**Floor-mounted six-axis robot arm for heavy parts**

**Who needs it and why**
- Body shops, press lines and foundries move castings, panels and spot-welding guns that are too heavy for mid-size robots.
- Floor space in these cells is short, and the arms often work on existing floors.

**What it must do**
- Carry 300 kg, with the load's centre of gravity up to 200 mm ahead of the tool face.
- Reach 2701 mm from the first axis to the wrist centre.
- Travel of axes 1 to 6: 370, 135, 288, 700, 245 and 700°.
- Speed of axes 1 to 6: 105, 101, 107, 140, 113 and 180°/s.
- Repeat a position within ±0.1 mm.
- Hold the load in any pose when the power fails.
- Have mechanical end stops for axes 1 to 3, just outside the working range.

**Limits**
- Mass: 1250 kg at most, ready to run.
- Base with its connectors: within 900 x 900 mm.

**Environment**
- IP65; dust, weld spatter, oil mist; 5 to 50 °C.

**What it fits**
- Tools: ISO 9409-1-160-11-M12.
- The cell's mounting base: eight M24 threads at (±330, ±237) and (±237, ±330) mm from axis 1, and two 20 mm locating pins on one diagonal, 283 mm out in each direction.
- A separate control cabinet on 400 V three-phase. The cabinet is not part of this job.

**Volume and supply**
- 1,500 arms a year.
- We have machining, sheet metal, welding, moulding, printing, painting and assembly, with outside foundries, forges, gear cutters, heat treaters, extruders and the usual catalogue suppliers.

**Design reasoning**

**What 300 kg asks at full stretch**

The load weighs 2943 N. I put the shoulder axis (A2) 330 mm ahead of A1 and 645 up, with 1150 to the elbow (A3) and 1220 on to the wrist centre, which lies 115 above the elbow. With the link arm 5° above level, reach is 330 + 1150 cos 5° + √(1220² + 115²) = 2701 mm.

The tool face is 240 beyond the wrist centre, and the load's centre 200 beyond that. At the shoulder the load gives 2943 × 2.81 m = 8.3 kN m. I estimate 5.4 for the arm's own weight, so 13.7 in all. At the elbow the load gives 2943 × 1.66 m = 4.9 kN m and the wrist about 1.3 more. At A5 it gives 2943 × 0.44 m = 1.3 kN m.

**Gas takes half of the shoulder's load**

A drive alone would need about twice the torque of the other main axes. A steel spring could help: 23 to 35 kN over 244 mm is 49 N/mm, which stores 35,000² / (2 × 49,000) = 12.5 kJ. At about 0.2 kJ/kg that is over 60 kg of spring.

I choose a pulling cylinder with a 60 mm bore and 32 mm rod, fed by two nitrogen accumulators. Its area is 2023 mm². At an estimated 173 bar it pulls 35 kN on a 193 mm lever, or 6.8 kN m. About 6.9 remains for A2 at full reach in front. A bursting disc opens at 350 bar; I estimate 258 in a fast move at 55 °C.

**Motors at the elbow, not in the wrist**

A parallel rod could drive the elbow from the column, but it passes through dead centre within 180°, and A3 needs 288°. So the A3 motor sits on its joint.

Three wrist motors of roughly 10 kg each, placed at the wrist, would add 30 × 9.81 × 1.2 = 0.35 kN m to an elbow that has none to spare. Behind the elbow they balance the forearm instead. A gear case there drives three concentric shafts through the forearm.

**Two motor sizes, six cycloidal reducers**

Free play of 3 arc minutes in a planetary box at A1 would move the tool face by 2.6 mm at 2.94 m. I buy two-stage cycloidal units, which share the load among many pins and bring their own main bearings.

The main motors give 32 N m and turn at up to 5000 rpm, the wrist motors 10.5 N m and up to 6000. The ratios are 258, 260, 250, 223, 218 and 151. The fastest main motor is A1's, 105/6 × 258 = 4515 rpm; in the wrist it is A4's, 140/6 × 223 = 5200 rpm.

At A2 the motor gives 32 × 260 × 0.85 = 7.1 kN m and the reducer allows 7.0. At A3 the reducer's 6.1 is the limit. A4, A5 and A6 have 1.85, 1.8 and 1.1 kN m. The A4 reducer also feels the load's tilting moment, 2943 × 0.82 m = 2.4 kN m plus the wrist's weight, so A4 and A5 have roller main bearings rated for 4.5.

**More than a full turn, with cables inside**

A fixed 50 mm post for A1 would stop the ring's 60 mm tab after about 338°. Instead the tab pushes a round dog 86 mm along a rail either way, onto a buffer at ±186°. The drive's peak puts 12,000 / 0.288 = 42 kN on it. A2 meets buffers on M36 studs, and A3 meets polyurethane pads.

Cables outside would wind round the column. A1's reducer is hollow, so five leads rise through a fixed tube of 62 mm bore. Its motor stands 127.5 mm to one side and drives a centre gear. A clamp on the axis lets the leads twist below it.

The leads for A3 to A6 run in a 50 mm conduit inside the link arm. Over the elbow they slide through a guide, and a loop behind it gives up length as A3 moves.

**A fork that swings round the neck**

The hand swings ±122.5° round an iron neck. The A5 reducer sits on the left; on the right a hardened quill runs in a needle bearing in the neck. Without that bearing the reducer would carry the hand's side moment alone. The drive to A6 crosses the A5 axis through small mitre gears inside larger ones, then three spur gears under the side cover.

**Iron castings and a light forearm**

Base, column, link arm and the wrist's castings, except its side cover, are ductile iron. At 1,500 a year, sand casting gives closed, curved hollows that would need many plates and long welds as fabrications. Walls are 22 mm in the base and 16 in the column and link arm. Drafts, core openings and 3 mm of machining stock follow from the process.

The forearm is cast A356 with 13 mm walls, about 32 kg. In iron it would gain some 50 kg and ask about 0.7 kN m more of A2.

Gears are hobbed from 16MnCr5 and case-hardened. Pins and shafts are turned, and seal lands hardened and ground. Brackets and covers of constant thickness are laser-cut. Motors, reducers, mitre pairs, bearings, seals and accumulators are bought.

**Building it from the floor up**

The base is anchored first, then come the cable tube, A1 reducer, column and trailing stop. The link arm goes on with its two reducers, and the counterbalance is pinned. Forearm and gear case follow.

The wrist is built on a bench and plugged in. Its three splines engage over 35, 28 and 20 mm, so they find their sockets one after another. Magnetic oil plugs, grease nipples, a filling coupling and a pressure gauge stay accessible. Sprung cartridges find the zero of A1 to A5; A6 has marks.

**Check against the brief**

- Reach: met, 2701 mm.
- Payload: A4 and A5 hold the load's 1.3 kN m, with 0.5 left for the hand's weight; centred on A6's axis, it gives none there. A2 needs about 6.9 of its rated 7.0 kN m at full reach in front at 20 °C. At 5 °C the gas pulls some 5 % less, which adds 0.3, so A2 misses slightly in the cold. **Behind the robot A2 misses by more**: with the link arm 50° back and the forearm stretched out to the rear, load and weight ask about 11.9, the gas gives only 25 kN × 0.16 m = 4.0, and 7.9 remains. A2's 15.5 kN m peak covers short moves there, not long holds. At 5 °C the 7.9 becomes 8.1, so before release A2 needs an 8.5 kN m reducer in a wider shoulder, and a third motor size of 8500 / (260 × 0.85) = 38.5 N m. The 0.4 to spare must cover the heavier elbow and any error in my weights; both are to be checked. **A3 misses slightly**: about 6.2 against 6.1 with forearm and hand held level. Its 12 kN m peak covers moves, but long holds in that pose cost reducer life. Before release A3 must take A2's present 7.0 kN m unit, at 107/6 × 260 = 4637 rpm, in a wider elbow.
- Travel: met by the joints (±185, -140 to -5, -120 to 168, ±350, ±122.5 and ±350°); the cable loops are to be tested.
- Speed: within both motors' speed limits; with the full load it is to be tested. A2 can ask 6.9 kN m × 1.76 rad/s = 12.2 kW and A3 6.2 × 1.87 = 11.6. Both exceed the motor's rated 9, so A2's larger motor and A3's motor must also be chosen for their heating over a work cycle.
- Repeatability: to be tested.
- Power failure: met at rest. A2's brake holds 60 × 260 = 15.6 kN m, more than the full 13.7 without gas. A3's holds 15.0 against 6.2, and the wrist brakes at least 3.3 against the load's 1.3. In a move the brakes must also stop the arm; their heat and the run-out are still to be worked out.
- End stops: **missed at full speed**. They are fitted outside the range on A1 to A3, but sized only for the drives' peak torque and a run-in at jog speed. After a full-speed crash they must be renewed. The A2 studs reach an estimated 850 MPa, a thin margin for grade 10.9. A broken stop lets the arm run on. Before release the studs must grow, and all stops must be made to catch 300 kg at full speed once, with the larger drives. None of these changes to A2, A3 and the stops is in the model yet: it still has the smaller drives, the narrower shoulder and elbow, and the weaker stops.
- Mass: met as drawn, about 1100 kg. What the larger drives, joints and stops add must stay within the 150 left, and is to be checked.
- Base: met, 754 x 795 mm with sockets.
- IP65, dust, oil mist and 5 to 50 °C: to be tested. Joints have lip seals, O-rings, gaskets or sealant. Motors are usually rated at 40 °C, so their maker must state the torque at 50. Against weld spatter, the bare leads on the column and over the elbow and the rubber bellows need covers, which the model lacks.
- Tool face, mounting pattern and 400 V supply: met, with a 160 mm bolt circle, 25 mm holes for the M24 bolts, 20 mm pin holes and 400 V motors. The M24 x 25 bolts drawn are too short to grip the cell's threads; longer ones must be sized from the floor loads of an emergency stop.
- Volume: suits casting and machining; capacity is to be tested in a pilot run.

Other weak spots are mine too. The A1 unit's tilting capacity must be confirmed by its supplier. The gear case runs at up to 14 m/s, so noise and wear need a test. The large castings are deburred by hand.

design.py (build123d, millimetres) builds the pieces and their assembly, and ends with product, the parts list, where each made piece names the folder of its shop programs. Its other words: bodies: what moves as one, the first standing still; joins: how the copies of a body hold; joints: a tree, each at 0 in the pose drawn; stops: copies that meet at the end of a range; loops: pins that close a linkage; couples: gears, screws, belts and cables; followers: pushed along until they touch; cables: drawn only; order: each copy with the way it comes from, and how far; show: about six seconds of the product at work; stands: false if it is held, hung or bolted down; mounted: what a wall, door or bench holds; pushed: stays until it is moved on; part_of: the larger machine; yearly: how many are made in a year; spec: the ratings, loads, sizes and flows of such a product; drives: what moves each axis; tools: tool points with their payload; tolerances: datums, sizes and fits that matter, by piece. Part 1 of 6:

FILE: design.py
import math
from functools import cache
from typing import NamedTuple

from build123d import *


# ---- Axes -------------------------------------------------------------------------------------
SHOULDER_X, SHOULDER_Z = 330, 645  # A2 from A1 and the floor
LINK_LENGTH = 1150  # A2 to A3
ELBOW_OFFSET, FOREARM_LENGTH = 115, 1220  # the A4 line above A3; A3 to the wrist centre
FLANGE_X = 240  # wrist centre to the tool face
A1, A2, A3 = -34.5, -104, 93

# Each link is drawn in its own frame: x forward, y to the robot's left, z up.
COLUMN = Rot(0, 0, -90 - A1)
LINK = COLUMN * Pos(SHOULDER_X, 0, SHOULDER_Z) * Rot(0, 90 + A2, 0)
FOREARM = LINK * Pos(0, 0, LINK_LENGTH) * Rot(0, A3 - 90, 0)
WRIST = FOREARM * Pos(FOREARM_LENGTH, 0, ELBOW_OFFSET)

STOCK = 3  # machining stock on cast faces
DRAFT = 2  # degrees, on cast walls
LEAD = 0.8  # lead-in chamfer of seats
PRESS = 0.02  # interference of press fits, on the diameter
SNUG = 0.01  # interference of a shaft in a ball bearing (k5)
PLUGGED = 0.012  # interference of a keyed shank in a motor (k6); it is set with retaining compound
TIGHT = 0.04  # interference of gears on ground seats; they are shrunk on
SEAL_PRESS = 0.08
BROKEN = 0.3  # the break of a cut edge that a hand meets
SLIP = 0.06  # play of spigots and plugged shafts, on the diameter
CORD, CORD_SEAT = 1.5, 2.1  # the motors' O-rings, and the chamfer that squeezes them by 18 %

# ---- Features ---------------------------------------------------------------------------------
WAYS = {"+X": (1, 0, 0), "-X": (-1, 0, 0), "+Y": (0, 1, 0), "-Y": (0, -1, 0), "+Z": (0, 0, 1), "-Z": (0, 0, -1)}
PITCH = {2.5: 0.45, 3: 0.5, 4: 0.7, 5: 0.8, 6: 1, 8: 1.25, 10: 1.5, 12: 1.75, 16: 2, 20: 2.5, 24: 3}
CLEARANCE = {2.5: 2.7, 3: 3.4, 4: 4.5, 5: 5.5, 6: 6.6, 8: 9, 10: 11, 12: 13.5, 16: 17.5}
KEY_DEPTH = {4: 2.5, 5: 3, 6: 3.5, 10: 5}  # DIN 6885, in the shaft
PRESSURE_ANGLE, BACKLASH = math.radians(20), 0.08  # each tooth is thinned by the backlash


def facing(way, x=0, y=0, z=0):
    """A plane through a point that looks along one of the axes."""
    return Plane((x, y, z), x_dir=(0, 1, 0) if "X" in way else (1, 0, 0), z_dir=WAYS[way])


def polar(r, angle, centre=(0, 0)):
    return centre[0] + r * math.cos(math.radians(angle)), centre[1] + r * math.sin(math.radians(angle))


def ring(r, count, start=0):
    return [polar(r, start + 360 * k / count) for k in range(count)]


def groups(r, middles, count, step):
    """Screws on one circle, in groups of count about each middle angle."""
    return [polar(r, middle + step * (k - (count - 1) / 2)) for middle in middles for k in range(count)]


def corners(x, y):
    return [(x, y), (-x, y), (-x, -y), (x, -y)]


def seen_from(plane, home, spots):
    """Spots of the plane home, as they lie on a parallel plane."""
    return [tuple(plane.to_local_coords(home.from_local_coords(spot)))[:2] for spot in spots]


def outline(points):
    """A closed polygon; a third number rounds that corner."""
    with BuildSketch() as sketch:
        Polygon(*[p[:2] for p in points], align=None)
        for p in points:
            if len(p) > 2:
                fillet(sketch.vertices().sort_by_distance((*p[:2], 0))[0], p[2])
    face = sketch.sketch.face()
    return face if face.normal_at().Z > 0 else -face


def belt(*circles):
    """The outline of a belt round circles (x, y, r), given anticlockwise."""
    pairs = list(zip(circles, circles[1:] + circles[:1]))
    turns = [math.degrees(math.atan2(b[1] - a[1], b[0] - a[0]) - math.acos((a[2] - b[2]) / math.dist(a[:2], b[:2]))) for a, b in pairs]
    with BuildSketch() as sketch:
        with BuildLine():
            for (a, b), before, turn in zip(pairs, turns[-1:] + turns[:-1], turns):
                CenterArc(a[:2], a[2], before, (turn - before) % 360)
                Line(polar(a[2], turn, a), polar(b[2], turn, b))
        make_face()
    return sketch.sketch.face()


def spun(profile, at=Plane.XY):
    """A profile of (radius, height) points revolved about the plane's normal."""
    return Solid.revolve(Plane.XZ * outline(profile), 360, Axis.Z).moved(at.location)


def rod(d, low, high, at=Plane.XY, spot=(0, 0)):
    return Solid.make_cylinder(d / 2, high - low, Plane(at.from_local_coords((*spot, low)), at.x_dir, at.z_dir))


def prism(face, low, high, at=Plane.XY):
    return Solid.extrude(at.offset(low) * face, at.z_dir * (high - low))


def drafted(face, low, high, at=Plane.XY, draft=DRAFT):
    """A prism that narrows from the level low toward the level high, which may lie on either side."""
    base = at.offset(low) * face
    return Solid.extrude_taper(base if high > low else -base, at.z_dir * (high - low), draft) if draft else prism(face, low, high, at)


def boss(at, d, height, draft=8):
    """A round boss of diameter d that stands up to the plane."""
    return Solid.make_cone(d / 2 + height * math.tan(math.radians(draft)), d / 2, height, at.offset(-height))


def slab(x0, x1, y0, y1, r=0):
    return outline([(x, y, r) if r else (x, y) for x, y in ((x0, y0), (x1, y0), (x1, y1), (x0, y1))])


def lofted(faces, ruled=False):
    return Solid.make_loft([face.outer_wire() for face in faces], ruled)


def eased(rows, count):
    """Rows at even steps of their first size, on curves that pass through the given rows without overshoot."""
    rates = [[(v - u) / (b[0] - a[0]) for u, v in zip(a, b)] for a, b in zip(rows, rows[1:])]
    slopes = [rates[0], *([2 * p * q / (p + q) if p * q > 0 else 0 for p, q in zip(a, b)] for a, b in zip(rates, rates[1:])), rates[-1]]
    out = []
    for i in range(count):
        s = rows[0][0] + (rows[-1][0] - rows[0][0]) * i / (count - 1)
        k = max(j for j in range(len(rows) - 1) if rows[j][0] <= s)
        h = rows[k + 1][0] - rows[k][0]
        t = (s - rows[k][0]) / h
        out.append([(1 + 2 * t) * (1 - t) ** 2 * a + t * (1 - t) ** 2 * h * p + t * t * (3 - 2 * t) * b + t * t * (t - 1) * h * q
                    for a, b, p, q in zip(rows[k], rows[k + 1], slopes[k], slopes[k + 1])])
    return out


class Bore(NamedTuple):
    """A round seat, or with no depth a faced ring: cleared from over above its mouth to depth below it."""
    at: Plane
    d: float
    depth: float = 0
    cored: float = 0  # the diameter that is open before the cut
    over: float = 0
    lead: float = 0

    def cutters(self):
        r, c = self.d / 2, self.lead
        mouth = [(r, -c), (r + c, 0), (r + c, self.over + 0.01)] if c else [(r, self.over + 0.01)]
        return [spun([(0, -self.depth), (r, -self.depth), *mouth, (0, self.over + 0.01)], self.at)]


class Pocket(NamedTuple):
    """A flat or a pocket of any outline, cleared from over above its plane to depth below it."""
    at: Plane
    face: Face
    depth: float = 0
    over: float = 0

    def cutters(self):
        return [prism(self.face, -self.depth, self.over + 0.01, self.at)]


class Holes(NamedTuple):
    """Drilled holes; with a pitch they are tapped to depth and drilled three pitches further."""
    at: Plane
    spots: list
    d: float
    depth: float
    pitch: float = 0
    over: float = 0
    flat: bool = False  # a counterbore or a spot face
    reamed: bool = False
    pointed: bool = False  # the drill's point is drawn, where it runs into another cut

    @property
    def drill(self):
        return round((self.d - self.pitch) * 10 + 0.01) / 10

    def cutters(self):
        r, core, end = self.d / 2, self.drill / 2, -self.depth - 3 * self.pitch
        floor = [(core, end), (core, -self.depth)] if self.pitch else []
        hole = spun([(0, end - 0.6 * core * self.pointed), *floor, (r, -self.depth), (r, self.over + 0.01), (0, self.over + 0.01)])
        return [hole.moved(place) for place in self.places()]

    def places(self, lift=0):
        return [self.at.location * Pos(x, y, lift) for x, y in self.spots]

    def threads(self):
        return [{"male": False, "d": self.d, "pitch": self.pitch, "from": list(a.position), "to": list(b.position)}
                for a, b in zip(self.places(), self.places(-self.depth))]


def tapped(at, spots, size, depth, over=0):
    return Holes(at, spots, size, depth, PITCH[size], over)


def drilled(at, spots, size, depth, over=0):
    """Clearance holes for a screw of that size."""
    return Holes(at, spots, CLEARANCE[size], depth, 0, over)


def keyway(key, d, z):
    """The seat of a parallel key (width, height, length) on the +X side of a shaft of diameter d, about height z."""
    width, height, length = key
    return Pocket(Plane((d / 2, 0, z), x_dir=(0, 0, 1), z_dir=(1, 0, 0)), belt((length / 2 - width / 2, 0, width / 2), (width / 2 - length / 2, 0, width / 2)), KEY_DEPTH[width], 0.5)


def hub_slot(key, bore, low, high):
    """The keyway in a hub, on its +X side."""
    return prism(slab(0, hub_reach(key, bore), -key[0] / 2, key[0] / 2), low, high)


def hub_reach(key, bore):
    return bore / 2 + key[1] - KEY_DEPTH[key[0]] + 0.3


class Round(NamedTuple):
    """A turned piece along Z from start: outside and bore are steps of (diameter, the height where it ends)."""
    start: float
    outside: list
    bore: list = []
    edge: float = 0.5

    def side(self, steps, way):
        """The points along one side, with every outer corner chamfered; way is 1 outside and -1 in the bore."""
        points, low = [], self.start
        for k, (d, high) in enumerate(steps):
            r = d / 2
            drops = (max(0, way * (d - steps[j][0]) / 2) if 0 <= j < len(steps) else math.inf for j in (k - 1, k + 1))
            before, after = ((drop if drop < self.edge + 0.45 else self.edge) * (d > 0) for drop in drops)
            points += [(r - way * before, low), (r, low + before), (r, high - after), (r - way * after, high)]
            low = high
        return [p for k, p in enumerate(points) if k == 0 or math.dist(p, points[k - 1]) > 1e-6]

    @property
    def end(self):
        return self.outside[-1][1]

    def section(self):
        return Plane.XZ * outline(self.side(self.outside, 1) + self.side(self.bore or [(0, self.end)], -1)[::-1])


class Groove(NamedTuple):
    """A square groove in a shaft or a bore, from the diameter seat to the diameter floor."""
    seat: float
    floor: float
    low: float
    high: float

    def cutters(self):
        a, b = self.floor / 2, self.seat / 2 + math.copysign(0.2, self.seat - self.floor)
        return [spun([(a, self.low), (b, self.low), (b, self.high), (a, self.high)])]


class Teeth(NamedTuple):
    """Involute spur teeth between two heights, 20 degrees, with a tooth on +X."""
    module: float
    count: int
    low: float
    high: float

    @property
    def tip(self):
        return self.module * (self.count + 2)

    def apart(self, other):
        return self.module * (self.count + other.count) / 2

    def ratio(self, follower):
        return -self.count / follower.count

    def half_angle(self, r):
        """Half a tooth's thickness at a radius, in degrees."""
        involute = lambda a: math.tan(a) - a
        base = self.module * self.count / 2 * math.cos(PRESSURE_ANGLE)
        return math.degrees((math.pi / 2 - BACKLASH / self.module) / self.count + involute(PRESSURE_ANGLE) - involute(math.acos(min(1, base / r))))

    def face(self, beyond=0):
        """The toothed outline; beyond lets the flanks run on past the tips."""
        root, tip = self.module * (self.count / 2 - 1.25), self.tip / 2 + beyond
        foot = max(root, self.module * self.count / 2 * math.cos(PRESSURE_ANGLE))
        foot = foot if foot > root + 0.1 else root
        step, edges = 360 / self.count, []
        for k in range(self.count):
            spot = lambda r, way: polar(r, k * step + way * self.half_angle(r))
            for way in (-1, 1):
                edges.append(Edge.make_three_point_arc(spot(foot, way), spot((foot + tip) / 2, way), spot(tip, way)))
                edges += [Edge.make_line(spot(root, way), spot(foot, way))] if foot > root else []
            edges.append(Edge.make_three_point_arc(spot(tip, -1), polar(tip, k * step), spot(tip, 1)))
            edges.append(Edge.make_three_point_arc(spot(root, 1), polar(root, (k + 0.5) * step), polar(root, (k + 1) * step - self.half_angle(root))))
        face = Face(Wire(edges))
        return face if face.normal_at().Z > 0 else -face

    def cutters(self):
        return [prism(Face(Wire.make_circle(self.tip / 2 + 2), [self.face(0.05).outer_wire()]), self.low, self.high)]

    @property
    def socket_bore(self):
        return self.module * (self.count - 1.6)

    def socket(self):
        """The corners of the broached socket that takes these teeth as a spline; its flanks are straight."""
        m, r = self.module, self.module * self.count / 2
        return [polar(r + h * m, 360 * k / self.count + way * math.degrees(m * (math.pi / 4 - h * math.tan(PRESSURE_ANGLE)) / r))
                for k in range(self.count) for way, h in ((-1, -1), (-1, 1.2), (1, 1.2), (1, -1))]


def meshed(driver, driver_teeth, at, teeth):
    """The plane at, turned so that its gear meshes with the driver's: spur gears, or mitre gears with one apex."""
    mitre = abs(driver.z_dir.dot(at.z_dir)) < 0.5
    bearing = lambda plane, way: math.degrees(math.atan2(way.dot(plane.y_dir), way.dot(plane.x_dir)))
    there, back = (at.z_dir, driver.z_dir) if mitre else (at.origin - driver.origin, driver.origin - at.origin)
    turn = (bearing(at, back) - (180 - driver_teeth * bearing(driver, there)) / teeth) % (360 / teeth)
    return Plane(at.location * Rot(0, 0, turn))


def plain(at, d, depth, over=0, spots=((0, 0),), **how):
    return Holes(at, list(spots), d, depth, 0, over, **how)


def machine(*features):
    """Cuts the features from the piece that is being built."""
    add([cutter for feature in features for cutter in feature.cutters()], mode=Mode.SUBTRACT)


# ---- Standard parts ---------------------------------------------------------------------------
HEADS = {2.5: (4.5, 2), 3: (5.5, 2.5), 4: (7, 3), 5: (8.5, 4), 6: (10, 5), 8: (13, 6), 10: (16, 8), 12: (18, 10), 16: (24, 14)}  # ISO 4762: head, socket
KEY_4, KEY_5, KEY_6, KEY_10 = (4, 4, 10), (5, 5, 10), (6, 6, 25), (10, 8, 32)
BEARINGS = {"6901": (12, 24, 6), "6903": (17, 30, 7), "6203": (17, 40, 12), "6004": (20, 42, 12), "6907": (35, 55, 10), "6808": (40, 52, 7), "6810": (50, 65, 7), "6811": (55, 72, 9), "6814": (70, 90, 10)}
PLUG_D, PLUG_PITCH, PLUG_LENGTH, PLUG_MAGNET = 18, 1.5, 12, 4  # DIN 908
PLUG_RING, PLUG_SEAT = (18.2, 22, 1.5), 32  # its copper ring, DIN 7603, and the spot face under that
CARTRIDGE_D, CARTRIDGE_REACH, LONG_REACH = 12, 27, 34  # zeroing cartridges, from the collar to the tip of the pin
BUFFER_HEIGHT, BUFFER_THREAD, BUFFER_STUD, BUFFER_SLEEVE = 45, (36, 3), 45, 54
PAD_LENGTH, PAD_WIDTH, PAD_T, PAD_PLATE, PAD_SCREWS = 60, 42, 25, 4, [(-18, 0), (18, 0)]  # the buffers of A3
WASHER = 13, 24, 3  # under the screws that bear on cast aluminium
SHIM = 1  # DIN 988; shims set the mitre gears
DOWEL_D, DOWEL_LENGTH, STOP_DOWEL = 8, 20, (16, 60)
PIN_LAND, PIN_WAIST = 2, 5.6  # of a diamond pin's head


class Clip(NamedTuple):
    """A retaining ring for a shaft or a bore of the diameter seat."""
    name: str
    seat: float
    floor: float
    width: float
    t: float

    def groove(self, low):
        return Groove(self.seat, self.floor, low, low + self.t + 0.1)


BORE_CLIP_40, BORE_CLIP_42, BORE_CLIP_55 = (Clip(f"bore circlip DIN 472 {size[0]} x {size[3]}", *size) for size in ((40, 42.5, 3.9, 1.75), (42, 44.5, 4.1, 1.75), (55, 58, 5, 2)))
CLIP_15, CLIP_17, CLIP_35, CLIP_55 = (Clip(f"shaft circlip DIN 471 {size[0]} x {size[3]}", *size)
                                      for size in ((15, 14.3, 2.2, 1), (17, 16.2, 2.3, 1), (35, 33, 3.9, 1.5), (55, 52, 5, 2)))
SNAP_RING_52, SNAP_RING_55, SNAP_RING_90 = (Clip(f"bore snap ring SB {size[0]}", *size) for size in ((52, 53.3, 2.3, 1.5), (55, 56.3, 2.3, 1.5), (90, 91.8, 3.25, 2)))
SNAP_RING_20, SNAP_RING_40, SNAP_RING_70 = (Clip(f"shaft snap ring SW {size[0]}", *size) for size in ((20, 19.2, 1.75, 1.2), (40, 38.5, 2.3, 1.5), (70, 68.2, 2.8, 2)))


@cache
def make_screw(d, length):
    head, socket = HEADS[d]
    with BuildPart() as screw:
        revolve(Plane.XZ * outline([(0, -length), (d / 2 - 0.6, -length), (d / 2, 0.6 - length), (d / 2, 0), (head / 2, 0), (head / 2, 0.9 * d), (0.44 * head, d), (0, d)]), Axis.Z)
        with BuildSketch(Plane.XY.offset(d)):
            RegularPolygon(socket / 2, 6, major_radius=False)
        extrude(amount=-0.55 * d, mode=Mode.SUBTRACT)
    return screw.part


@cache
def make_anchor_bolt():
    with BuildPart() as bolt:
        with BuildSketch():
            RegularPolygon(18, 6, major_radius=False)
        extrude(amount=15)
        add(spun([(0, 0), (21, 0), (21, 12.8), (17.5, 15), (0, 15)]), mode=Mode.INTERSECT)
        add(rod(24, -FOOT_T - 4, 0))  # drawn down to the floor only
    return bolt.part


@cache
def make_ring(bore, outside, width):
    """Washers, bushes and plain rings."""
    with BuildPart() as part:
        with BuildSketch():
            Circle(outside / 2)
            Circle(bore / 2, mode=Mode.SUBTRACT)
        extrude(amount=width)
    return part.part


@cache
def make_key(width, height, length):
    with BuildPart() as key:
        with BuildSketch():
            SlotOverall(length, width)
        extrude(amount=height)
    return key.part


def in_keyway(seat):
    return seat.at.offset(-seat.depth).location


def race(inner, outer, low, high, ball_at, ball, balls, edge=0.4):
    """One ring of a ball bearing; the row of balls is drawn as a torus on the inner ring."""
    with BuildPart() as part:
        with BuildSketch(Plane.XZ) as section:
            add(slab(inner, outer, low, high))
            chamfer(section.vertices().group_by(Axis.X)[0 if balls else -1], edge)
            with Locations((ball_at, (low + high) / 2)):
                Circle(ball / 2 - 0.02 * balls, mode=Mode.ADD if balls else Mode.SUBTRACT)
        revolve(axis=Axis.Z)
    return part.part


@cache
def make_inner_ring(size):
    bore, outside, width = BEARINGS[size]
    room = (outside - bore) / 2
    return race(bore / 2, bore / 2 + 0.32 * room, 0, width, (bore + outside) / 4, 0.56 * min(room, width), True)


@cache
def make_outer_ring(size):
    bore, outside, width = BEARINGS[size]
    room = (outside - bore) / 2
    return race(outside / 2 - 0.32 * room, outside / 2, 0, width, (bore + outside) / 4, 0.56 * min(room, width), False)


@cache
def make_needle_cup(bore, outside, width):
    r, lip, wall = outside / 2, bore / 2 + 0.5, (outside - bore) // 4
    with BuildPart() as cup:
        revolve(Plane.XZ * outline([(lip, 0), (r, 0, 0.8), (r, width, 0.8), (lip, width), (lip, width - wall), (r - wall, width - wall), (r - wall, wall), (lip, wall)]), Axis.Z)
    return cup.part


@cache
def make_needles(bore, outside, width):
    wall = (outside - bore) // 4
    with BuildPart() as cage:  # the needles are drawn as one ring
        revolve(Plane.XZ * slab(bore / 2 + 0.02, outside / 2 - wall, wall + 0.1, width - wall - 0.1), Axis.Z)
    return cage.part


@cache
def make_unit_bearing(bore, outside, width):
    """A ball bearing inside a bought unit."""
    r, room = bore / 2, (outside - bore) / 2
    steps = [(0, 0), (0.28, 0), (0.28, 0.1), (0.72, 0.1), (0.72, 0), (1, 0), (1, 1), (0.72, 1), (0.72, 0.9), (0.28, 0.9), (0.28, 1), (0, 1)]
    with BuildPart() as bearing:  # its rings are drawn as one
        revolve(Plane.XZ * outline([(r + a * room, b * width) for a, b in steps]), Axis.Z)
    return bearing.part


@cache
def make_lip_seal(shaft, outside, width):
    r, room = shaft / 2, (outside + SEAL_PRESS - shaft) / 2
    lips = [(0.25, 0), (0.92, 0), (1, 0.1), (1, 0.9), (0.92, 1), (0.75, 1), (0.72, 0.3), (0.42, 0.3), (0.42, 0.92), (0.2, 0.92), (0, 0.7), (0.22, 0.3)]
    with BuildPart() as seal:
        revolve(Plane.XZ * outline([(r + a * room, b * width) for a, b in lips]), Axis.Z)
    return seal.part


@cache
def make_o_ring(bore, cord):
    with BuildPart() as o_ring:
        Torus((bore + cord) / 2, cord / 2)
    return o_ring.part


@cache
def make_circlip(clip):
    inner, outer = sorted((clip.floor / 2, clip.floor / 2 + math.copysign(clip.width, clip.seat - clip.floor)))
    gap = 12 if clip.floor > clip.seat else 2
    with BuildPart() as part:
        with BuildSketch():
            Circle(outer)
            Circle(inner, mode=Mode.SUBTRACT)
            with Locations((outer, 0)):
                Rectangle(outer, gap, mode=Mode.SUBTRACT)
            if clip.width > 3:  # for the pliers
                with Locations(*groups((inner + outer) / 2, (0,), 2, math.degrees((gap + 6) / inner))):
                    Circle(clip.width / 4, mode=Mode.SUBTRACT)
        extrude(amount=clip.t)
    return part.part


def shrunk(seat):
    """The bore of a gear on a seat that also takes a bearing."""
    return seat + SNUG - (TIGHT if seat > 16 else 0.75 * TIGHT)


@cache
def make_plug():
    with BuildPart() as plug:
        revolve(Round(-PLUG_LENGTH - PLUG_MAGNET, [(8, -PLUG_LENGTH), (PLUG_D, 0), (23, 4)]).section(), Axis.Z)
        with BuildSketch(Plane.XY.offset(4)):
            RegularPolygon(4, 6, major_radius=False)
        extrude(amount=-7.5, mode=Mode.SUBTRACT)
    return plug.part


def make_core_plug():
    with BuildPart() as cap:
        revolve(Round(0, [(MITRE_ROOM, 8)], [(MITRE_ROOM - 4, 6), (0, 8)]).section(), Axis.Z)
    return cap.part


@cache
def make_hole_plug():
    with BuildPart() as plug:
        revolve(Round(0, [(WASHER[1] + 1, 6)], [(WASHER[1] - 3, 4), (0, 6)]).section(), Axis.Z)
    return plug.part


@cache
def make_dowel(d=DOWEL_D, length=DOWEL_LENGTH):
    with BuildPart() as dowel:
        revolve(Round(0, [(d, length)], edge=d / 10).section(), Axis.Z)
    return dowel.part


@cache
def make_diamond_pin():
    """Its upper half is pressed in. The head bears on two lands, on +Y and -Y, and gives 0.12 either way along X."""
    r, half = DOWEL_D / 2, DOWEL_LENGTH / 2
    with BuildPart() as pin:
        with BuildSketch():
            Polygon((PIN_WAIST / 2, 0), (PIN_LAND / 2, r), (-PIN_LAND / 2, r), (-PIN_WAIST / 2, 0), (-PIN_LAND / 2, -r), (PIN_LAND / 2, -r), align=None)
        extrude(amount=half)
        add(rod(DOWEL_D + 1, half, DOWEL_LENGTH))
        revolve(Round(0, [(DOWEL_D - SLIP, half), (DOWEL_D, DOWEL_LENGTH)], edge=LEAD).section(), Axis.Z, mode=Mode.INTERSECT)
    return pin.part


def dowel_holes(at, spots, depth=DOWEL_LENGTH / 2 + 1):
    return plain(at, DOWEL_D, depth, spots=spots, reamed=True)


@cache
def make_grease_nipple():
    with BuildPart() as nipple:
        revolve(Plane.XZ * outline([(1, -5), (3, -5), (3, 3), (2.4, 3), (2.4, 6), (3.25, 7.5, 1), (2, 10.5), (0, 10.5), (0, 8), (1, 8)]), Axis.Z)
        with BuildSketch():
            RegularPolygon(3.5, 6, major_radius=False)
            Circle(1, mode=Mode.SUBTRACT)
        extrude(amount=3)
    return nipple.part


def nipple_holes(at, wall):
    return {"grease way": plain(at, 3, wall, pointed=True), "grease nipple": Holes(at, [(0, 0)], 6, 7, PITCH[6], pointed=True)}


def oil_hole(at, wall, over=0):
    """The tapped hole of an oil plug, through a wall."""
    return Holes(at, [(0, 0)], PLUG_D, wall, PLUG_PITCH, over, pointed=True)


def plug_boss(at, height, draft=8):
    """The cast boss of an oil plug, with stock on its seat."""
    return boss(at.offset(STOCK), PLUG_SEAT - 5, height + STOCK, draft)


def plug_seat(at):
    return plain(at, PLUG_SEAT, 0, STOCK + 5, flat=True)


def side_seat(at, spindle):
    """The seat of a plug that lies square to the spindle; the side of an end mill faces it."""
    half, up = PLUG_SEAT / 2, Vector(WAYS[spindle])
    return Pocket(Plane(at.origin - up * half, x_dir=at.z_dir, z_dir=up), belt((12, half, 12), (12, -half, 12)), 0, PLUG_SEAT)


@cache
def make_cartridge(reach):
    """Its pin is drawn at rest. The gauge, screwed on in place of the cap, presses it out onto the next link and finds the notch there."""
    with BuildPart() as cartridge:
        revolve(Round(-reach, [(4, 3 - reach), (CARTRIDGE_D, 0), (22, 3), (17, 9)], edge=0.8).section(), Axis.Z)
        add(prism(slab(-9, 9, -1, 1), 7, 9), mode=Mode.SUBTRACT)  # slot of its cap
    return cartridge.part


def cartridge_hole(at, wall):
    return tapped(at, [(0, 0)], CARTRIDGE_D, wall + 4)


def gauge_notch(at, d=6):
    return plain(at, d, 0.5, 0.5, pointed=True)


@cache
def make_buffer():
    with BuildPart() as buffer:
        revolve(Round(-BUFFER_STUD, [(BUFFER_THREAD[0], 0), (BUFFER_SLEEVE, BUFFER_HEIGHT)], edge=2).section(), Axis.Z)  # pin and sleeve are drawn as one
        with BuildSketch(Plane.XY.offset(BUFFER_HEIGHT)):
            RegularPolygon(9.5, 6, major_radius=False)
        extrude(amount=-14, mode=Mode.SUBTRACT)
    return buffer.part


def buffer_hole(at):
    return Holes(at, [(0, 0)], BUFFER_THREAD[0], BUFFER_STUD + 5, BUFFER_THREAD[1])


@cache
def make_buffer_pad():
    with BuildPart() as pad:
        extrude(slab(-PAD_LENGTH / 2, PAD_LENGTH / 2, -PAD_WIDTH / 2, PAD_WIDTH / 2, 3), PAD_T)  # plate and block are drawn as one
        fillet(pad.faces().sort_by(Axis.Z)[-1].edges(), 2)
        machine(drilled(Plane.XY.offset(PAD_PLATE), PAD_SCREWS, 6, PAD_PLATE), plain(Plane.XY.offset(PAD_PLATE), 11, 0, PAD_T, PAD_SCREWS, flat=True))
    return pad.part


def earth_hole(at, depth=12):
    return tapped(at, [(0, 0)], 6, depth)


def male(d, pitch, length):
    return [{"male": True, "d": d, "pitch": pitch, "from": [0, 0, 0], "to": [0, 0, -length]}]


# ---- Servomotors: flange on z = 0, body above it, a keyed socket in the shaft's end -----------
class Motor(NamedTuple):
    name: str
    side: float
    length: float
    pilot: float
    bolt_at: float
    bolt: int
    flange: float
    shaft: float
    socket: float
    socket_depth: float
    key: tuple

    @property
    def bolts(self):
        return corners(self.bolt_at, self.bolt_at)

    def level(self, share):
        return round(share * self.length)

    def plugs(self):
        """Power plug and resolver plug, side by side on the +X face; each looks along -Y."""
        return [Pos(0.46 * self.side, 0, self.level(share)) for share in (0.58, 0.76)]


# Both are wound for speed: 1.27 and 1.1 N m an ampere, so 350 V of back EMF at the 4500 and 5200 rpm that the axes ask.
MAIN_MOTOR = Motor("AC servomotor 9 kW, 32 N m, 5000 rpm, 400 V, 25 A, with 60 N m brake and resolver", 180, 285, 130, 71, 12, 16, 50, 32, 44, KEY_10)
WRIST_MOTOR = Motor("AC servomotor 3.8 kW, 10.5 N m, 6000 rpm, 400 V, 9.5 A, with 22 N m brake and resolver", 115, 175, 66, 46, 8, 10, 30, 20, 32, KEY_6)
SPIGOT = 4  # length of a motor's pilot
PLUG_REACH, PLUG_LIFT = 78, 20  # where a motor plug's lead comes out


@cache
def make_motor_housing(m):
    half, room = m.side / 2, 0.41 * m.side
    with BuildPart() as housing:
        extrude(slab(-half, half, -half, half, 0.09 * m.side), m.flange)
        for low, high, share in ((0, 0.2, 0.98), (0.2, 0.5, 0.95), (0.5, 0.82, 0.92), (0.82, 0.95, 0.86)):
            with BuildSketch(Plane.XY.offset(max(m.flange, m.level(low)))):
                RectangleRounded(share * m.side, share * m.side, 0.05 * m.side)
                with Locations(*[(1.06 * x, 1.06 * y) for x, y in m.bolts]):  # room for the screws
                    Circle(1.45 * m.bolt, mode=Mode.SUBTRACT)
            extrude(amount=m.level(high) - max(m.flange, m.level(low)))
        add(spun([(0, m.level(0.95)), (0.36 * m.side, m.level(0.95)), (0.3 * m.side, m.length, 3), (0, m.length)]))  # resolver cap
        heads, head = ring(0.41 * m.side, 4, 20), round(0.04 * m.side)  # the screws of the end shield
        add([rod(head, m.level(0.95), m.level(0.95) + 0.6 * head, spot=spot) for spot in heads])
        add([prism(Pos(spot) * outline(ring(0.3 * head, 6)), m.level(0.95) + 0.2 * head, m.level(0.95) + head) for spot in heads], mode=Mode.SUBTRACT)
        add(rod(m.pilot - SLIP, -SPIGOT, 0))
        seat, way = m.shaft, m.shaft / 2 + 0.5
        add(spun([(0, -SPIGOT), (way, -SPIGOT), (way, 4), (seat, 4), (seat, m.level(0.1)), (room, m.level(0.1)), (room, m.level(0.6)), (seat, m.level(0.6)),
                  (seat, m.level(0.68)), (room, m.level(0.68)), (room, m.level(0.81)), (0.25 * m.side, m.level(0.81)), (0.25 * m.side, m.level(0.97)), (0, m.level(0.97))]), mode=Mode.SUBTRACT)
        machine(drilled(Plane.XY.offset(m.flange), m.bolts, m.bolt, m.flange))
        if m is MAIN_MOTOR:  # the holes of its lifting eyes
            machine(*[plain(facing(way, y=sign * 0.43 * m.side, z=m.level(0.87)), 8, 14) for way, sign in (("+Y", 1), ("-Y", -1))])
    return housing.part


@cache
def make_motor_stator(m):
    bore, room = 0.25 * m.side, 0.41 * m.side
    z0, z1, z2, z3 = (m.level(share) for share in (0.12, 0.19, 0.51, 0.58))
    with BuildPart() as stator:  # the stack and the winding heads
        revolve(Plane.XZ * outline([(bore, z1), (bore + 4, z1), (bore + 4, z0, 3), (room - 5, z0, 3), (room - 5, z1), (room, z1), (room, z2), (room - 5, z2),
                                    (room - 5, z3, 3), (bore + 4, z3, 3), (bore + 4, z2), (bore, z2)]), Axis.Z)
    return stator.part


@cache
def make_motor_rotor(m):
    steps = [(m.shaft, m.level(0.19)), (m.side / 2 - 2, m.level(0.51)), (m.shaft, m.level(0.69)), (0.72 * m.side, m.level(0.715)), (m.shaft, m.level(0.82)), (m.shaft / 2, m.level(0.95))]
    with BuildPart() as rotor:  # shaft, magnets, brake disc and the resolver's seat
        revolve(Round(-SPIGOT, steps, [(m.socket, m.socket_depth - SPIGOT), (0, m.level(0.95))]).section(), Axis.Z)
        add(hub_slot(m.key, m.socket, -SPIGOT, m.socket_depth - SPIGOT), mode=Mode.SUBTRACT)
    return rotor.part


def make_motor_bearing(m):
    return make_unit_bearing(m.shaft, 2 * m.shaft, m.level(0.06))  # sealed on both sides


@cache
def make_motor_brake(m):
    with BuildPart() as brake:  # coil body and armature plate
        revolve(Plane.XZ * slab(m.shaft / 2 + 2, 0.41 * m.side, m.level(0.715) + 0.3, m.level(0.81)), Axis.Z)
    return brake.part


@cache
def make_motor_resolver(m):
    with BuildPart() as resolver:
        revolve(Plane.XZ * slab(m.shaft / 4 + 0.5, 0.25 * m.side, m.level(0.86), m.level(0.94)), Axis.Z)
    return resolver.part


@cache
def make_motor_plug():
    with BuildPart() as plug:  # angled socket with its keyed M23 plug
        add(prism(slab(0, PLUG_LIFT + 13, -14, 14, 3), -13, 13))
        add(Solid.revolve(Round(13, [(22, 22), (28, 44), (24, 66), (19, PLUG_REACH)], edge=1).section(), 360, Axis.Z).moved(facing("-Y", PLUG_LIFT).location))
    return plug.part


def motor_bearings(m):
    return Pos(0, 0, 4), Pos(0, 0, m.level(0.61))


# ---- Cycloidal reducers: the carrier's face on z = 0, the crank gears at the far end ----------
class Reducer(NamedTuple):
    name: str
    pins: int
    pitch: float  # radius of the pin ring
    pin: float
    throw: float
    face: float  # radius of the carrier
    nose: float  # radius of the case beside its flange
    rim: float  # radius of the flange
    flange: tuple
    plate: float
    disc: float
    bore: float
    module: float
    input_teeth: int
    crank_teeth: int
    gear_width: float
    cam: float
    carrier_screws: tuple  # size, then for each circle: radius, middles of the groups, screws in a group, degrees between them
    case_screws: tuple  # size and one such circle
    clocked: float = 0  # where the first ring pin stands in the case
    dowels: tuple = ()  # in the carrier's face: its pilot centres it, and one diamond pin clocks it
    left_out: tuple = ()  # the places of case screws that are not there
    rollers: bool = False  # in the main bearings

    @property
    def length(self):
        return 2 * self.plate + 2 * self.disc + 2

    @property
    def ratio(self):
        """Turns of the input gear against the carrier, for one turn of the case."""
        return self.pins * self.crank_teeth / self.input_teeth

    @property
    def cranks(self):
        return ring(self.module * (self.input_teeth + self.crank_teeth) / 2, 3)

    @property
    def gear_levels(self):
        return self.length + 2, self.length + 2 + self.gear_width

    @property
    def carrier_spots(self):
        return [spot for circle in self.carrier_screws[1:] for spot in groups(*circle)]

    @property
    def case_spots(self):
        return [spot for k, spot in enumerate(groups(*self.case_screws[1:])) if k not in self.left_out]

    @property
    def carrier_taps(self):
        return tapped(facing("-Z"), self.carrier_spots, self.carrier_screws[0], round(self.plate * 0.68))

    def disc_places(self):
        """The two discs are one piece: the second is turned over, half a crank turn from the first."""
        return Pos(0, self.throw, self.plate + 0.5), Pos(0, -self.throw, self.length - self.plate - 0.5) * Rot(180, 0, 0)

    def bearing_places(self):
        return Pos(0, 0, self.plate) * Rot(180, 0, 0), Pos(0, 0, self.length - self.plate)

    def pillars(self, grown):
        inner, outer = self.cranks[0][0] - 4 - grown, 0.96 * self.pitch - self.pin / 2 - 2 * self.throw + grown
        with BuildSketch() as sketch:
            for middle in (60, 180, 300):
                near, far = (27 + math.degrees(grown / r) for r in (inner, outer))
                with BuildLine():
                    ThreePointArc(polar(outer, middle - far), polar(outer, middle), polar(outer, middle + far))
                    Line(polar(outer, middle + far), polar(inner, middle + near))
                    ThreePointArc(polar(inner, middle + near), polar(inner, middle), polar(inner, middle - near))
                    Line(polar(inner, middle - near), polar(outer, middle - far))
                make_face()
        return sketch.sketch


SIDES = (0, 90, 180, 270)
A1_GEAR = Reducer("hollow cycloidal reducer, 4900 N m, 64.44 to 1, with centre gear", 52, 180, 10, 2.4, 162, 196, 230, (5, 85), 30, 19, 78, 2, 50, 61, 16, 52,
                  (16, (145, (60, 180, 300), 4, 14)), (12, 215, (180,), 18, 20), 90 + A1)
A2_GEAR = Reducer("cycloidal reducer, 7000 N m, 260 to 1", 60, 150, 8, 1.8, 134, 164, 186, (50, 80), 32, 20, 44, 1.5, 18, 78, 16, 50,
                  (16, (115, SIDES, 4, 16)), (12, 175, (180,), 24, 15), 90 + A2)
A3_GEAR = Reducer("cycloidal reducer, 6100 N m, 250 to 1", 56, 133, 7, 1.6, 119, 146, 168, (44, 70), 28, 18, 42, 1.5, 17, 76, 16, 46,
                  (12, (104, SIDES, 5, 15)), (10, 157, (180,), 24, 15), 90 - A3, (polar(104, 45),))
A4_GEAR = Reducer("hollow cycloidal reducer, 1900 N m, 53 to 1, roller main bearings for a tilting moment of 4500 N m", 52, 92, 5, 1.2, 85, 99, 117, (31, 53), 22, 14, 55, 1.25, 36, 36, 12, 24,
                  (8, (78, SIDES, 7, 11.25)), (10, 108, SIDES, 5, 11), left_out=(7,), rollers=True)
A5_GEAR = A4_GEAR._replace(name="hollow cycloidal reducer, 1800 N m, 110.8 to 1, roller main bearings for a tilting moment of 4500 N m", flange=(52, 74), input_teeth=23, crank_teeth=49,
                           carrier_screws=(12, (76, (90, 270), 1, 0), (69, (90, 270), 2, 28), (69, (90, 270), 2, 64)), dowels=(polar(74, 45),), left_out=())
A6_GEAR = Reducer("cycloidal reducer, 1100 N m, 94.33 to 1, with input gear on ball bearings", 40, 80, 5, 1.4, 73, 87, 104, (17, 48), 18, 10, 34, 1.25, 18, 42, 10, 22,
                  (8, (63, (60, 180, 300), 6, 14)), (6, 96, (45, 135, 225, 315), 7, 7.5), dowels=((63, 0),))
CARRIER_PILOT, MAIN_PILOT, CASE_START = 3, 4, 5  # a carrier sits this deep in its seat, in the wrist and at A1 to A3, and stands this far out of the case
A1_NOTCH_TOP, A1_NOTCH_W, A1_TAB = 50, 32, (314, 60, 12, 30)  # the stop tab: reach, width, underside, top
A1_RING_HEADS = ring(207, 18), 14, 7  # the heads of the screws that hold the ring together, under its lands: spots, diameter, height
A1_DRAIN_ANGLE, A1_DRAIN_R, A1_DRAIN_D = 25, 150, 10
A1_GAUGE_ANGLE, A1_GAUGE_R, A2_GAUGE_ANGLE, A4_GAUGE_ANGLE, A4_GAUGE_R = 50, 222, 120, 45, 95.5  # where the cartridges stand
INPUT_BEARING = BEARINGS["6203"]


def radial(r, angle, z):
    """A plane that looks outward from the Z axis."""
    return Plane(Rot(0, 0, angle) * Pos(r, 0, z) * Rot(0, 90, 0))


# The notches meet their cartridges at A1 = 0, A2 = -90 and A4 = 0; A6 is zeroed by two marks.
CASE_NOTCHES = {A1_GEAR: gauge_notch(facing("-Z", *polar(A1_GAUGE_R, A1_GAUGE_ANGLE + 90), CASE_START)), A2_GEAR: gauge_notch(radial(A2_GEAR.rim, A2_GAUGE_ANGLE - 60, 65)),
                A4_GEAR: gauge_notch(facing("-Z", *polar(A4_GAUGE_R, -A4_GAUGE_ANGLE), CASE_START), 4), A6_GEAR: gauge_notch(radial(A6_GEAR.rim, -90, 21), 3)}


@cache
def make_reducer_case(g):
    low, high = g.flange
    steps = [(2 * g.nose, low)] * (low > CASE_START) + [(2 * g.rim, high)] + [(2 * g.nose, g.length)] * (high < g.length)
    with BuildPart() as case:
        revolve(Round(CASE_START, steps, [(2 * g.pitch, g.length)], 1).section(), Axis.Z)
        add([rod(g.pin, g.plate, g.length - g.plate, spot=spot) for spot in ring(g.pitch, g.pins, g.clocked)])  # the ring pins in their grooves
        for place in g.bearing_places():  # the outer races
            add(rolling_row(g).moved(place), mode=Mode.SUBTRACT)
        if g in CASE_NOTCHES:
            machine(CASE_NOTCHES[g])
        if g is A1_GEAR:
            reach, width, under, top = A1_TAB
            add(prism(outline([(g.rim - 8, -width / 2), (reach, -width / 2, 6), (reach, width / 2, 6), (g.rim - 8, width / 2)]), under, top))
            notch = prism(slab(g.case_screws[1] - 11, g.rim + 9, -A1_NOTCH_W / 2, A1_NOTCH_W / 2, 5), 0, A1_NOTCH_TOP)
            add([notch.rotate(Axis.Z, math.degrees(math.atan2(y, x))) for x, y in g.case_spots[1:-1]], mode=Mode.SUBTRACT)
            machine(plain(facing("-Z"), 20, A1_NOTCH_TOP, spots=g.case_spots[::len(g.case_spots) - 1]))
            spots, d, height = A1_RING_HEADS
            add([rod(d, CASE_START - height, CASE_START, spot=spot) for spot in spots])
            add([prism(Pos(spot) * outline(ring(0.33 * d, 6)), CASE_START - height, CASE_START - height / 2) for spot in spots], mode=Mode.SUBTRACT)
        machine(drilled(Plane.XY.offset(high), g.case_spots, g.case_screws[0], high - low))
    return case.part


def main_ball(g):
    return 0.75 * (g.pitch - g.face)


def main_width(g):
    return 0.45 * g.plate


def rolling_row(g, play=0):
    """The balls of a main bearing as a torus, or its slanted rollers as a ring of square section."""
    r, z, size = g.pitch - 0.3 * main_ball(g), main_width(g) / 2, main_ball(g) / 2 - play
    return spun([polar(1.5 * size, angle, (r, z)) for angle in SIDES]) if g.rollers else Solid.make_torus(r, size).moved(Pos(0, 0, z))


@cache
def make_reducer_bearing(g):
    """Inner ring and rolling row of a main bearing; its outer race is ground in the case."""
    with BuildPart() as bearing:
        revolve(Plane.XZ * slab(g.face, g.pitch - 0.5 * main_ball(g), 0, main_width(g)), Axis.Z)
        add(rolling_row(g, 0.02))
    return bearing.part


def make_reducer_seal(g):
    return make_lip_seal(2 * g.face, 2 * g.pitch, g.plate - main_width(g) - CASE_START - 1.5)


@cache
def make_reducer_carrier(g):
    with BuildPart() as carrier:
        for low in (0, g.length - g.plate):
            revolve(Round(low, [(2 * g.face, low + g.plate)], [(g.bore, low + g.plate)], LEAD).section(), Axis.Z)
        extrude(Plane.XY.offset(g.plate) * g.pillars(0), g.length - 2 * g.plate)
        add([rod(0.7 * g.cam, 0.55 * g.plate, g.length, spot=spot) for spot in g.cranks], mode=Mode.SUBTRACT)
        if g is A1_GEAR:
            machine(plain(facing("-Z"), A1_DRAIN_D, g.plate, spots=[polar(A1_DRAIN_R, -A1_DRAIN_ANGLE)]))
        if g is A5_GEAR:  # two rings hold the input shaft's first bearing both ways; the second floats
            machine(SNAP_RING_55.groove(A5_RING_LEVEL - 0.1), BORE_CLIP_55.groove(A5_CLIP_LEVEL))
        if g is A6_GEAR:
            machine(*[Bore(end, *INPUT_BEARING[1:]) for end in (facing("-Z"), Plane.XY.offset(g.length))])
        if g.dowels:
            machine(dowel_holes(facing("-Z"), seen_from(facing("-Z"), Plane.XY, g.dowels)))
        machine(drilled(Plane.XY.offset(g.length), g.carrier_spots, g.carrier_screws[0], g.length) if g is A1_GEAR else g.carrier_taps)
    return carrier.part


@cache
def make_reducer_disc(g):
    """A cycloid disc about its own middle, with one lobe fewer than the ring has pins."""
    count, points = 8 * (g.pins - 1), []
    for k in range(count):
        turn = 360 * k / count
        arm, throw = Vector(polar(g.pitch, turn)), Vector(polar(g.throw, g.pins * turn + 90))
        points.append(arm - throw - (arm - throw * g.pins).normalized() * (g.pin / 2 + 0.15))
    with BuildPart() as disc:
        with BuildSketch():
            with BuildLine():
                Spline(*points, periodic=True)
            make_face()
            Circle(min(g.bore / 2 + g.throw, g.cranks[0][0] - g.cam / 2 - 4), mode=Mode.SUBTRACT)
            with Locations(*g.cranks):
                Circle(g.cam / 2 + 0.02, mode=Mode.SUBTRACT)
            add(g.pillars(g.throw + 0.4), mode=Mode.SUBTRACT)
        extrude(amount=g.disc)
    return disc.part


@cache
def make_reducer_crank(g):
    """A crankshaft with its spur gear; its needle and taper rollers are drawn as part of the journals."""
    low, high = g.gear_levels
    with BuildPart() as crank:
        add(rod(0.7 * g.cam - 0.04, 0.55 * g.plate + 0.05, low))
        add(rod(g.cam, g.plate + 0.05, g.length / 2, spot=(0, g.throw)))
        add(rod(g.cam, g.length / 2, g.length - g.plate - 0.05, spot=(0, -g.throw)))
        add(prism(Teeth(g.module, g.crank_teeth, low, high).face(), low, high, meshed(Plane.XY, g.input_teeth, Plane((*g.cranks[0], 0)), g.crank_teeth).shift_origin((0, 0, 0))))
    return crank.part


@cache
def make_centre_gear():
    """The hollow input of the A1 reducer: one toothing for the cranks, one for the motor's pinion. It hangs on its bearings by a snap ring."""
    g, wheel = A1_GEAR, CENTRE_TEETH
    low, high = g.gear_levels
    seat = CENTRE_BEARINGS[0]
    with BuildPart() as gear:
        extrude(Plane.XY.offset(low) * Teeth(g.module, g.input_teeth, low, high).face(), high - low + 2)
        add(rod(100, high + 2, wheel.low))
        extrude(Plane.XY.offset(wheel.low) * wheel.face(), wheel.high - wheel.low)
        machine(Bore(Plane.XY.offset(wheel.high), 90, wheel.high - seat, lead=LEAD), Bore(Plane.XY.offset(seat), 84, seat - low), SNAP_RING_90.groove(CENTRE_CLIP))
    return gear.part


@cache
def make_sun():
    """The hollow input of the A4 reducer, with its splined shank."""
    g = A4_GEAR
    low, high = g.gear_levels
    with BuildPart() as sun:
        extrude(Plane.XY.offset(low) * Teeth(g.module, g.input_teeth, low, high).face(), high - low + 1)
        revolve(Round(high + 1, [(54, SUN_SHOULDER), (50 + SNUG, SUN_SPLINE.low - 4), (45.5, SUN_SPLINE.low), (SUN_SPLINE.tip, SUN_END)]).section(), Axis.Z)
        machine(SUN_SPLINE, Bore(Plane.XY.offset(SUN_END), SUN_SEAL[0] + 2, SUN_END), Bore(Plane.XY.offset(SUN_END), *SUN_SEAL[1:]))
    return sun.part


@cache
def make_input_gear():
    """The input of the A6 reducer: it runs on two ball bearings in the carrier, and takes a mitre gear on its end."""
    g = A6_GEAR
    low, high = g.gear_levels
    with BuildPart() as gear:
        revolve(Round(-3, [(22, 0), (INPUT_BEARING[0], g.length), (21, high), (A6_MITRE.bore + SNUG, INPUT_END)]).section(), Axis.Z)
        extrude(Plane.XY.offset(low) * Teeth(g.module, g.input_teeth, low, high).face(), high - low)
        machine(INPUT_KEYWAY)
    return gear.part


SUN_SHOULDER, SUN_END, INPUT_END = 101, 169, 84
SOCKETS = 35, 28, 20  # the splines of A4, A5 and A6 plug in this deep, so they find their sockets one after the other
SUN_SEAL, CORE_SEAL = (32, 42, 4), (15, 21, 3)  # they keep the wrist's oil out of the drive tubes
SUN_SPLINE, INPUT_KEYWAY = Teeth(0.8, 60, SUN_END - SOCKETS[0], SUN_END), keyway(KEY_4, 12, INPUT_END - 7)


# ---- Mitre gears: the apex at the origin, the hub toward +Z, a tooth and the keyway on +X -----
class Mitre(NamedTuple):
    name: str
    module: float
    count: int
    width: float
    bore: float
    hub: float
    front: float
    back: float
    key: tuple
    tip: float  # the tips are turned off to this diameter, and faced off at the height toe, so that the small gears go in past the large ones
    toe: float = 0


# At the rated torques they carry 20 and 14 N m, with 700 and 800 MPa on the flanks.
A5_MITRE = Mitre("straight bevel gear 1 to 1, module 2.5, 24 teeth, case-hardened and lapped as a pair", 2.5, 24, 10, 35, 46, 29, 48, KEY_5, 63, 23.5)
A6_MITRE = Mitre("straight bevel gear 1 to 1, module 2.5, 18 teeth, case-hardened and lapped as a pair, back ground", 2.5, 18, 10, 12, 28, 17, 29, KEY_4, 46.4)


@cache
def make_mitre(b):
    r, lean = b.module * b.count / 2, math.sqrt(0.5)
    inner, cone = 1 - b.width * lean / r, r / lean
    form = Teeth(b.module, b.count / lean, 0, 0)  # the spur gear that the back cone unrolls to
    flank = [polar(cone + h * b.module, form.half_angle(cone + h * b.module) - 0.05) for h in (-0.7, 0.1, 1)]
    right, left = ([Vector(r + (u - cone) * lean, way * w, r - (u - cone) * lean) for u, w in [(cone - 1.6 * b.module, flank[0][1]), *flank]] for way in (1, -1))

    def section(share):
        p, q = ([point * share for point in side] for side in (right, left))
        return Wire([Edge.make_line(*p[:2]), Edge.make_three_point_arc(*p[1:]), Edge.make_line(p[3], q[3]), Edge.make_three_point_arc(*q[:0:-1]), Edge.make_line(q[1], q[0]), Edge.make_line(q[0], p[0])])

    tooth = Solid.make_loft([section(inner + 0.002), section(0.995)], ruled=True)
    root = (r - 1.3 * b.module * lean, r + 1.3 * b.module * lean)
    toe, bore = (root[0] * inner, root[1] * inner), shrunk(b.bore) / 2
    with BuildPart() as gear:
        revolve(Plane.XZ * outline([(bore, b.front), (bore + 1, b.front), toe, root, (root[0] - 3, root[1] + 3), (b.hub / 2, root[1] + 3),
                                    (b.hub / 2, b.back), (bore + 0.5, b.back), (bore, b.back - 0.5)]), Axis.Z)
        add([tooth.rotate(Axis.Z, 360 * k / b.count) for k in range(b.count)])
        add(rod(b.tip, b.toe, b.back), mode=Mode.INTERSECT)
        add(hub_slot(b.key, b.bore, 0, b.back), mode=Mode.SUBTRACT)
    return gear.part

# ---- Where the drives sit, each in the frame of the link that carries it ----------------------
BASE_TOP, COLUMN_FOOT = 254, 335
A1_AT = Plane.XY.offset(BASE_TOP - MAIN_PILOT)
A2_AT = Plane(facing("-Y", SHOULDER_X, 18, SHOULDER_Z).location * Rot(0, 0, 60))
A3_AT = Plane(facing("-Y", 0, -76, 0).location * Rot(0, 0, 45))
A4_AT = facing("-X", -341)
A5_AT = facing("+Y", y=46)
A6_AT = facing("-X", 200)
A5_SPACER = 35.1, 45, 2.5  # it sets the first bearing back, which leaves a land before its snap ring
A5_INPUT_BEARINGS = A5_MITRE.back + SHIM + A5_SPACER[2], 102  # from the wrist centre
A5_RING_LEVEL, A5_CLIP_LEVEL = (A5_INPUT_BEARINGS[0] - A5_AT.origin.Y + beside for beside in (-SNAP_RING_55.t, BEARINGS["6907"][2]))
CENTRE_BEARINGS, CENTRE_CLIP = (131, 141), 151  # above the A1 carrier's face
A1_PINION_TEETH, CENTRE_TEETH = Teeth(3, 17, -126, -102), Teeth(3, 68, 135, 157)
A1_MOTOR_AT = Plane(Pos(-CENTRE_TEETH.apart(A1_PINION_TEETH), 0, 510) * Rot(0, 0, 90))
A2_MOTOR_AT = Plane(facing("+Y", SHOULDER_X, 85, SHOULDER_Z).location * Rot(0, 0, 210))
A3_MOTOR_AT = Plane(facing("+Y", 0, 62, 0).location * Rot(0, 0, 135))


# ---- Base -------------------------------------------------------------------------------------
FOOT, FOOT_WAIST, FOOT_CORNER, FOOT_T = 377, 355, 250, 21  # half sizes of the foot plate; its thickness at the anchors
FOOT_RELIEF = 3  # the base stands on four pads
FOOT_PAD = [(370, 195, 12), (370, 248, 30), (248, 370, 30), (195, 370, 12), (195, 320, 12), (320, 195, 12)]
ANCHORS = corners(330, 237) + corners(237, 330)
DECK_T, BASE_WALL = 39, 22
BASE_FLARE = [(340, 21), (298, 38), (260, 66), (230, 102), (212, 145), (204, 188), (201, 230)]  # radius, height
BASE_RIB_Y, BASE_RIB_W, BASE_RIB_TOP = 136, 24, 40
TOWER_HALF, TOWER_Y, TOWER_TOP, MOTOR_SOCKET_X = 84, 385, 198, -12  # connector tower at the rear
TOWER_FACE, TOWER_WINDOW = facing("+Y", 0, TOWER_Y, 98), slab(-52, 52, -79, 79, 12)
TUBE_SEAL, TUBE_FLANGE, CABLE_TUBE_BORE = (68, 90, 10), (90, 10), 62  # the cable tube stands in the deck, under the A1 carrier
STOP_SEAT, STOP_EDGES = Plane.XY.offset(TOWER_TOP - STOCK), (208, 356)  # the trailing stop of A1 lies on the tower
STOP_ROWS = 235, 342
STOP_SCREWS = [*[(x, STOP_ROWS[0]) for x in (-70, 70)], *[(x, STOP_ROWS[1]) for x in (-66, -18, 18, 66)]]
STOP_DOWELS = [(x, STOP_ROWS[1]) for x in (-42, 42)]
BASE_DRAIN = radial(205, A1_DRAIN_ANGLE, 233)
FOOT_TOP = Plane.XY.offset(FOOT_T)
BASE_EARTH = Plane(STOP_SEAT.location * Pos(MOTOR_SOCKET_X, 371) * Rot(0, 0, 90))
BASE_FOOT_CUTS = {f"pad {k + 1}": Pocket(Plane(facing("-Z").location * Rot(0, 0, 90 * k)), outline([(x + 6 * (x > 340) - 6 * (x < 200), y + 6 * (y > 340) - 6 * (y < 200), 14)
                                                                                                 for x, y, _ in FOOT_PAD]), 0, STOCK) for k in range(4)}
BASE_DECK_CUTS = {
    "seat of the A1 carrier": Bore(Plane.XY.offset(BASE_TOP), 2 * A1_GEAR.face + SLIP, MAIN_PILOT, 76, STOCK, LEAD),
    "face under the A1 case": Bore(Plane.XY.offset(BASE_TOP), 2 * A1_GEAR.nose + 8, 0, 2 * A1_GEAR.face, STOCK),
    "seat of the cable tube": Bore(A1_AT, *TUBE_FLANGE, 76, lead=LEAD),
    "seat of the trailing stop": Pocket(STOP_SEAT, slab(-100, 100, STOP_EDGES[0] - 2, TOWER_Y + 6, 12), 0, STOCK),
    "seat of the drain plug": side_seat(BASE_DRAIN, "+Z"),
    "spot faces of the anchors": plain(FOOT_TOP, 50, 0, 4, ANCHORS, flat=True)}
BASE_HOLES = {
    "A1 carrier": tapped(A1_AT, A1_GEAR.carrier_spots, 16, 23),
    "trailing stop": tapped(STOP_SEAT, STOP_SCREWS, 12, 23),
    "dowels of the stop": plain(STOP_SEAT, STOP_DOWEL[0], BASE_WALL, spots=STOP_DOWELS, reamed=True),
    "oil way": plain(A1_AT, A1_DRAIN_D, 19, spots=[polar(A1_DRAIN_R, A1_DRAIN_ANGLE)], pointed=True),
    "drain": plain(BASE_DRAIN, A1_DRAIN_D + 2, 58, pointed=True),
    "drain plug": oil_hole(BASE_DRAIN, 15),
    "anchors": plain(FOOT_TOP, 25, FOOT_T + 1, spots=ANCHORS),
    "locating pins": plain(FOOT_TOP, 20, FOOT_T + 1, 3, corners(283, 283)[1::2], reamed=True),
    "connector plate": tapped(TOWER_FACE, corners(62, 76), 6, 14),
    "earth lead": earth_hole(BASE_EARTH)}
BASE_CLAMPING = plain(FOOT_TOP, 9, FOOT_T, 3, corners(352, 174))  # holds the casting on the machine


def bell(flare, rim):
    """A flared body of revolution; rim leads from its neck to the axis."""
    with BuildSketch(Plane.XZ) as section:
        with BuildLine():
            Spline(*flare)
            Polyline(flare[-1], *rim, (0, FOOT_RELIEF), (flare[0][0] + 1, FOOT_RELIEF), flare[0])
        make_face()
    return Solid.revolve(section.sketch.face(), 360, Axis.Z)


def tower(inset):
    levels = (FOOT_RELIEF, 5), (TOWER_TOP - inset, 0)
    return lofted([Pos(0, 0, z) * slab(-TOWER_HALF - draft + inset, TOWER_HALF + draft - inset, 120, TOWER_Y - inset * 1.5, 14 - inset / 2) for z, draft in levels], True)


@cache
def base_outside():
    ribbed = [(FOOT_WAIST, 112, 6), (FOOT, 120, 8), (FOOT, FOOT_CORNER, 40), (FOOT_CORNER, FOOT, 40), (205, FOOT, 30), (165, FOOT_WAIST, 30)]
    half = [(x, -y, r) for x, y, r in ribbed[::-1]] + ribbed
    with BuildPart() as base:
        extrude(Plane.XY.offset(FOOT_RELIEF) * outline(half + [(-x, -y, r) for x, y, r in half]), FOOT_T + 2 - FOOT_RELIEF, taper=DRAFT)
        fillet(base.faces().sort_by(Axis.Z)[-1].edges(), 4)
        neck = BASE_FLARE[-1][0]
        add(bell(BASE_FLARE, [(neck - 3, 233), (neck - 4, BASE_TOP + STOCK), (0, BASE_TOP + STOCK)]))
        for x, y in corners(FOOT - 62, BASE_RIB_Y):  # the ribs beside the anchors
            levels = (FOOT_T - 5, 57, BASE_RIB_W / 2 + 1), (BASE_RIB_TOP, 55, BASE_RIB_W / 2 - 2)
            add(lofted([Pos(x, y, z) * slab(-w, w, -t, t, 5) for z, w, t in levels], True))
        add([drafted(outline(FOOT_PAD), FOOT_RELIEF, -STOCK, draft=10).rotate(Axis.Z, turn) for turn in SIDES])
        add(tower(0))
        add(prism(outline([(-13, -15, 6), (95, -18), (95, 18), (-13, 15, 6)]), -14, STOCK, Plane(BASE_DRAIN.location * Rot(0, -DRAFT, 0))))  # the pad of the drain plug
    return base.part


@cache
def base_room():
    """The hollow under the deck and in the tower, open to the floor."""
    flare = [(r - BASE_WALL * min(1, z / 100), z - BASE_WALL * max(0, 1.2 - z / 120)) for r, z in BASE_FLARE[1:-1]]
    under = BASE_TOP - DECK_T
    with BuildPart() as room:
        add(bell(flare, [(184, under - 12), (170, under), (120, under), (102, under + 16), (38, under + 16), (38, BASE_TOP + STOCK + 1), (0, BASE_TOP + STOCK + 1)]))
        add(tower(BASE_WALL))
        add(prism(TOWER_WINDOW, -2 * BASE_WALL, 1, TOWER_FACE))
    return room.part


def make_base():
    with BuildPart() as base:
        add(base_outside())
        add(base_room(), mode=Mode.SUBTRACT)
        machine(*BASE_FOOT_CUTS.values(), *BASE_DECK_CUTS.values(), *BASE_HOLES.values(), BASE_CLAMPING)
    return base.part


# The drive's peak puts 42 kN on the dog and 21 MPa on the buffer, which gives way by 28, or 5 degrees; two dowels take the blow into the base.
# Their holes are reamed at assembly, through rail, floor and base together.
STOP_FLOOR_T, STOP_RAIL_T, STOP_HALF = 15, 35, 190
DOG_Y, DOG_TRAVEL, DOG_FOOT, DOG_PIN, DOG_PLAY = 288, 86, (80, 24.5), (50, 70), 0.5  # foot and pin: diameter, height
DOG_BUFFER_LENGTH, DOG_SQUEEZE, WAY_CORNER = 40, 28, 11
WAY_HALF, WAY_DEPTH = (DOG_TRAVEL + DOG_FOOT[0] / 2 + DOG_BUFFER_LENGTH, DOG_FOOT[0] / 2 + DOG_PLAY), DOG_FOOT[1] + DOG_PLAY
FLOOR_SCREWS = [(x, y) for x in (-150, 150) for y in STOP_ROWS]  # they hold the floor's ends to the rail
FLOOR_TOP, RAIL_TOP, A1_CARTRIDGE = Plane.XY.offset(STOP_FLOOR_T), Plane.XY.offset(STOP_RAIL_T), facing("-Z", *polar(A1_GAUGE_R, A1_GAUGE_ANGLE), 15)
FLOOR_OUTLINE = slab(-STOP_HALF, STOP_HALF, *STOP_EDGES, 10)
RAIL_OUTLINE = [(-STOP_HALF, STOP_EDGES[1], 10), (-STOP_HALF, STOP_EDGES[0], 10), (70, STOP_EDGES[0], 20), (140, 152, 8), (164, 164, 8), (STOP_HALF, STOP_EDGES[0], 20), (STOP_HALF, STOP_EDGES[1], 10)]
DOG = Round(0, [DOG_FOOT, DOG_PIN], edge=1)


def dog_slot(d, y=DOG_Y):
    return belt(*[(way * (DOG_TRAVEL + DOG_SQUEEZE), y, d / 2 + DOG_PLAY) for way in (1, -1)])


FLOOR_HOLES = {"screws": drilled(FLOOR_TOP, STOP_SCREWS + FLOOR_SCREWS, 12, STOP_FLOOR_T + 1), "dowels": plain(FLOOR_TOP, STOP_DOWEL[0], STOP_FLOOR_T + 2, spots=STOP_DOWELS, reamed=True)}
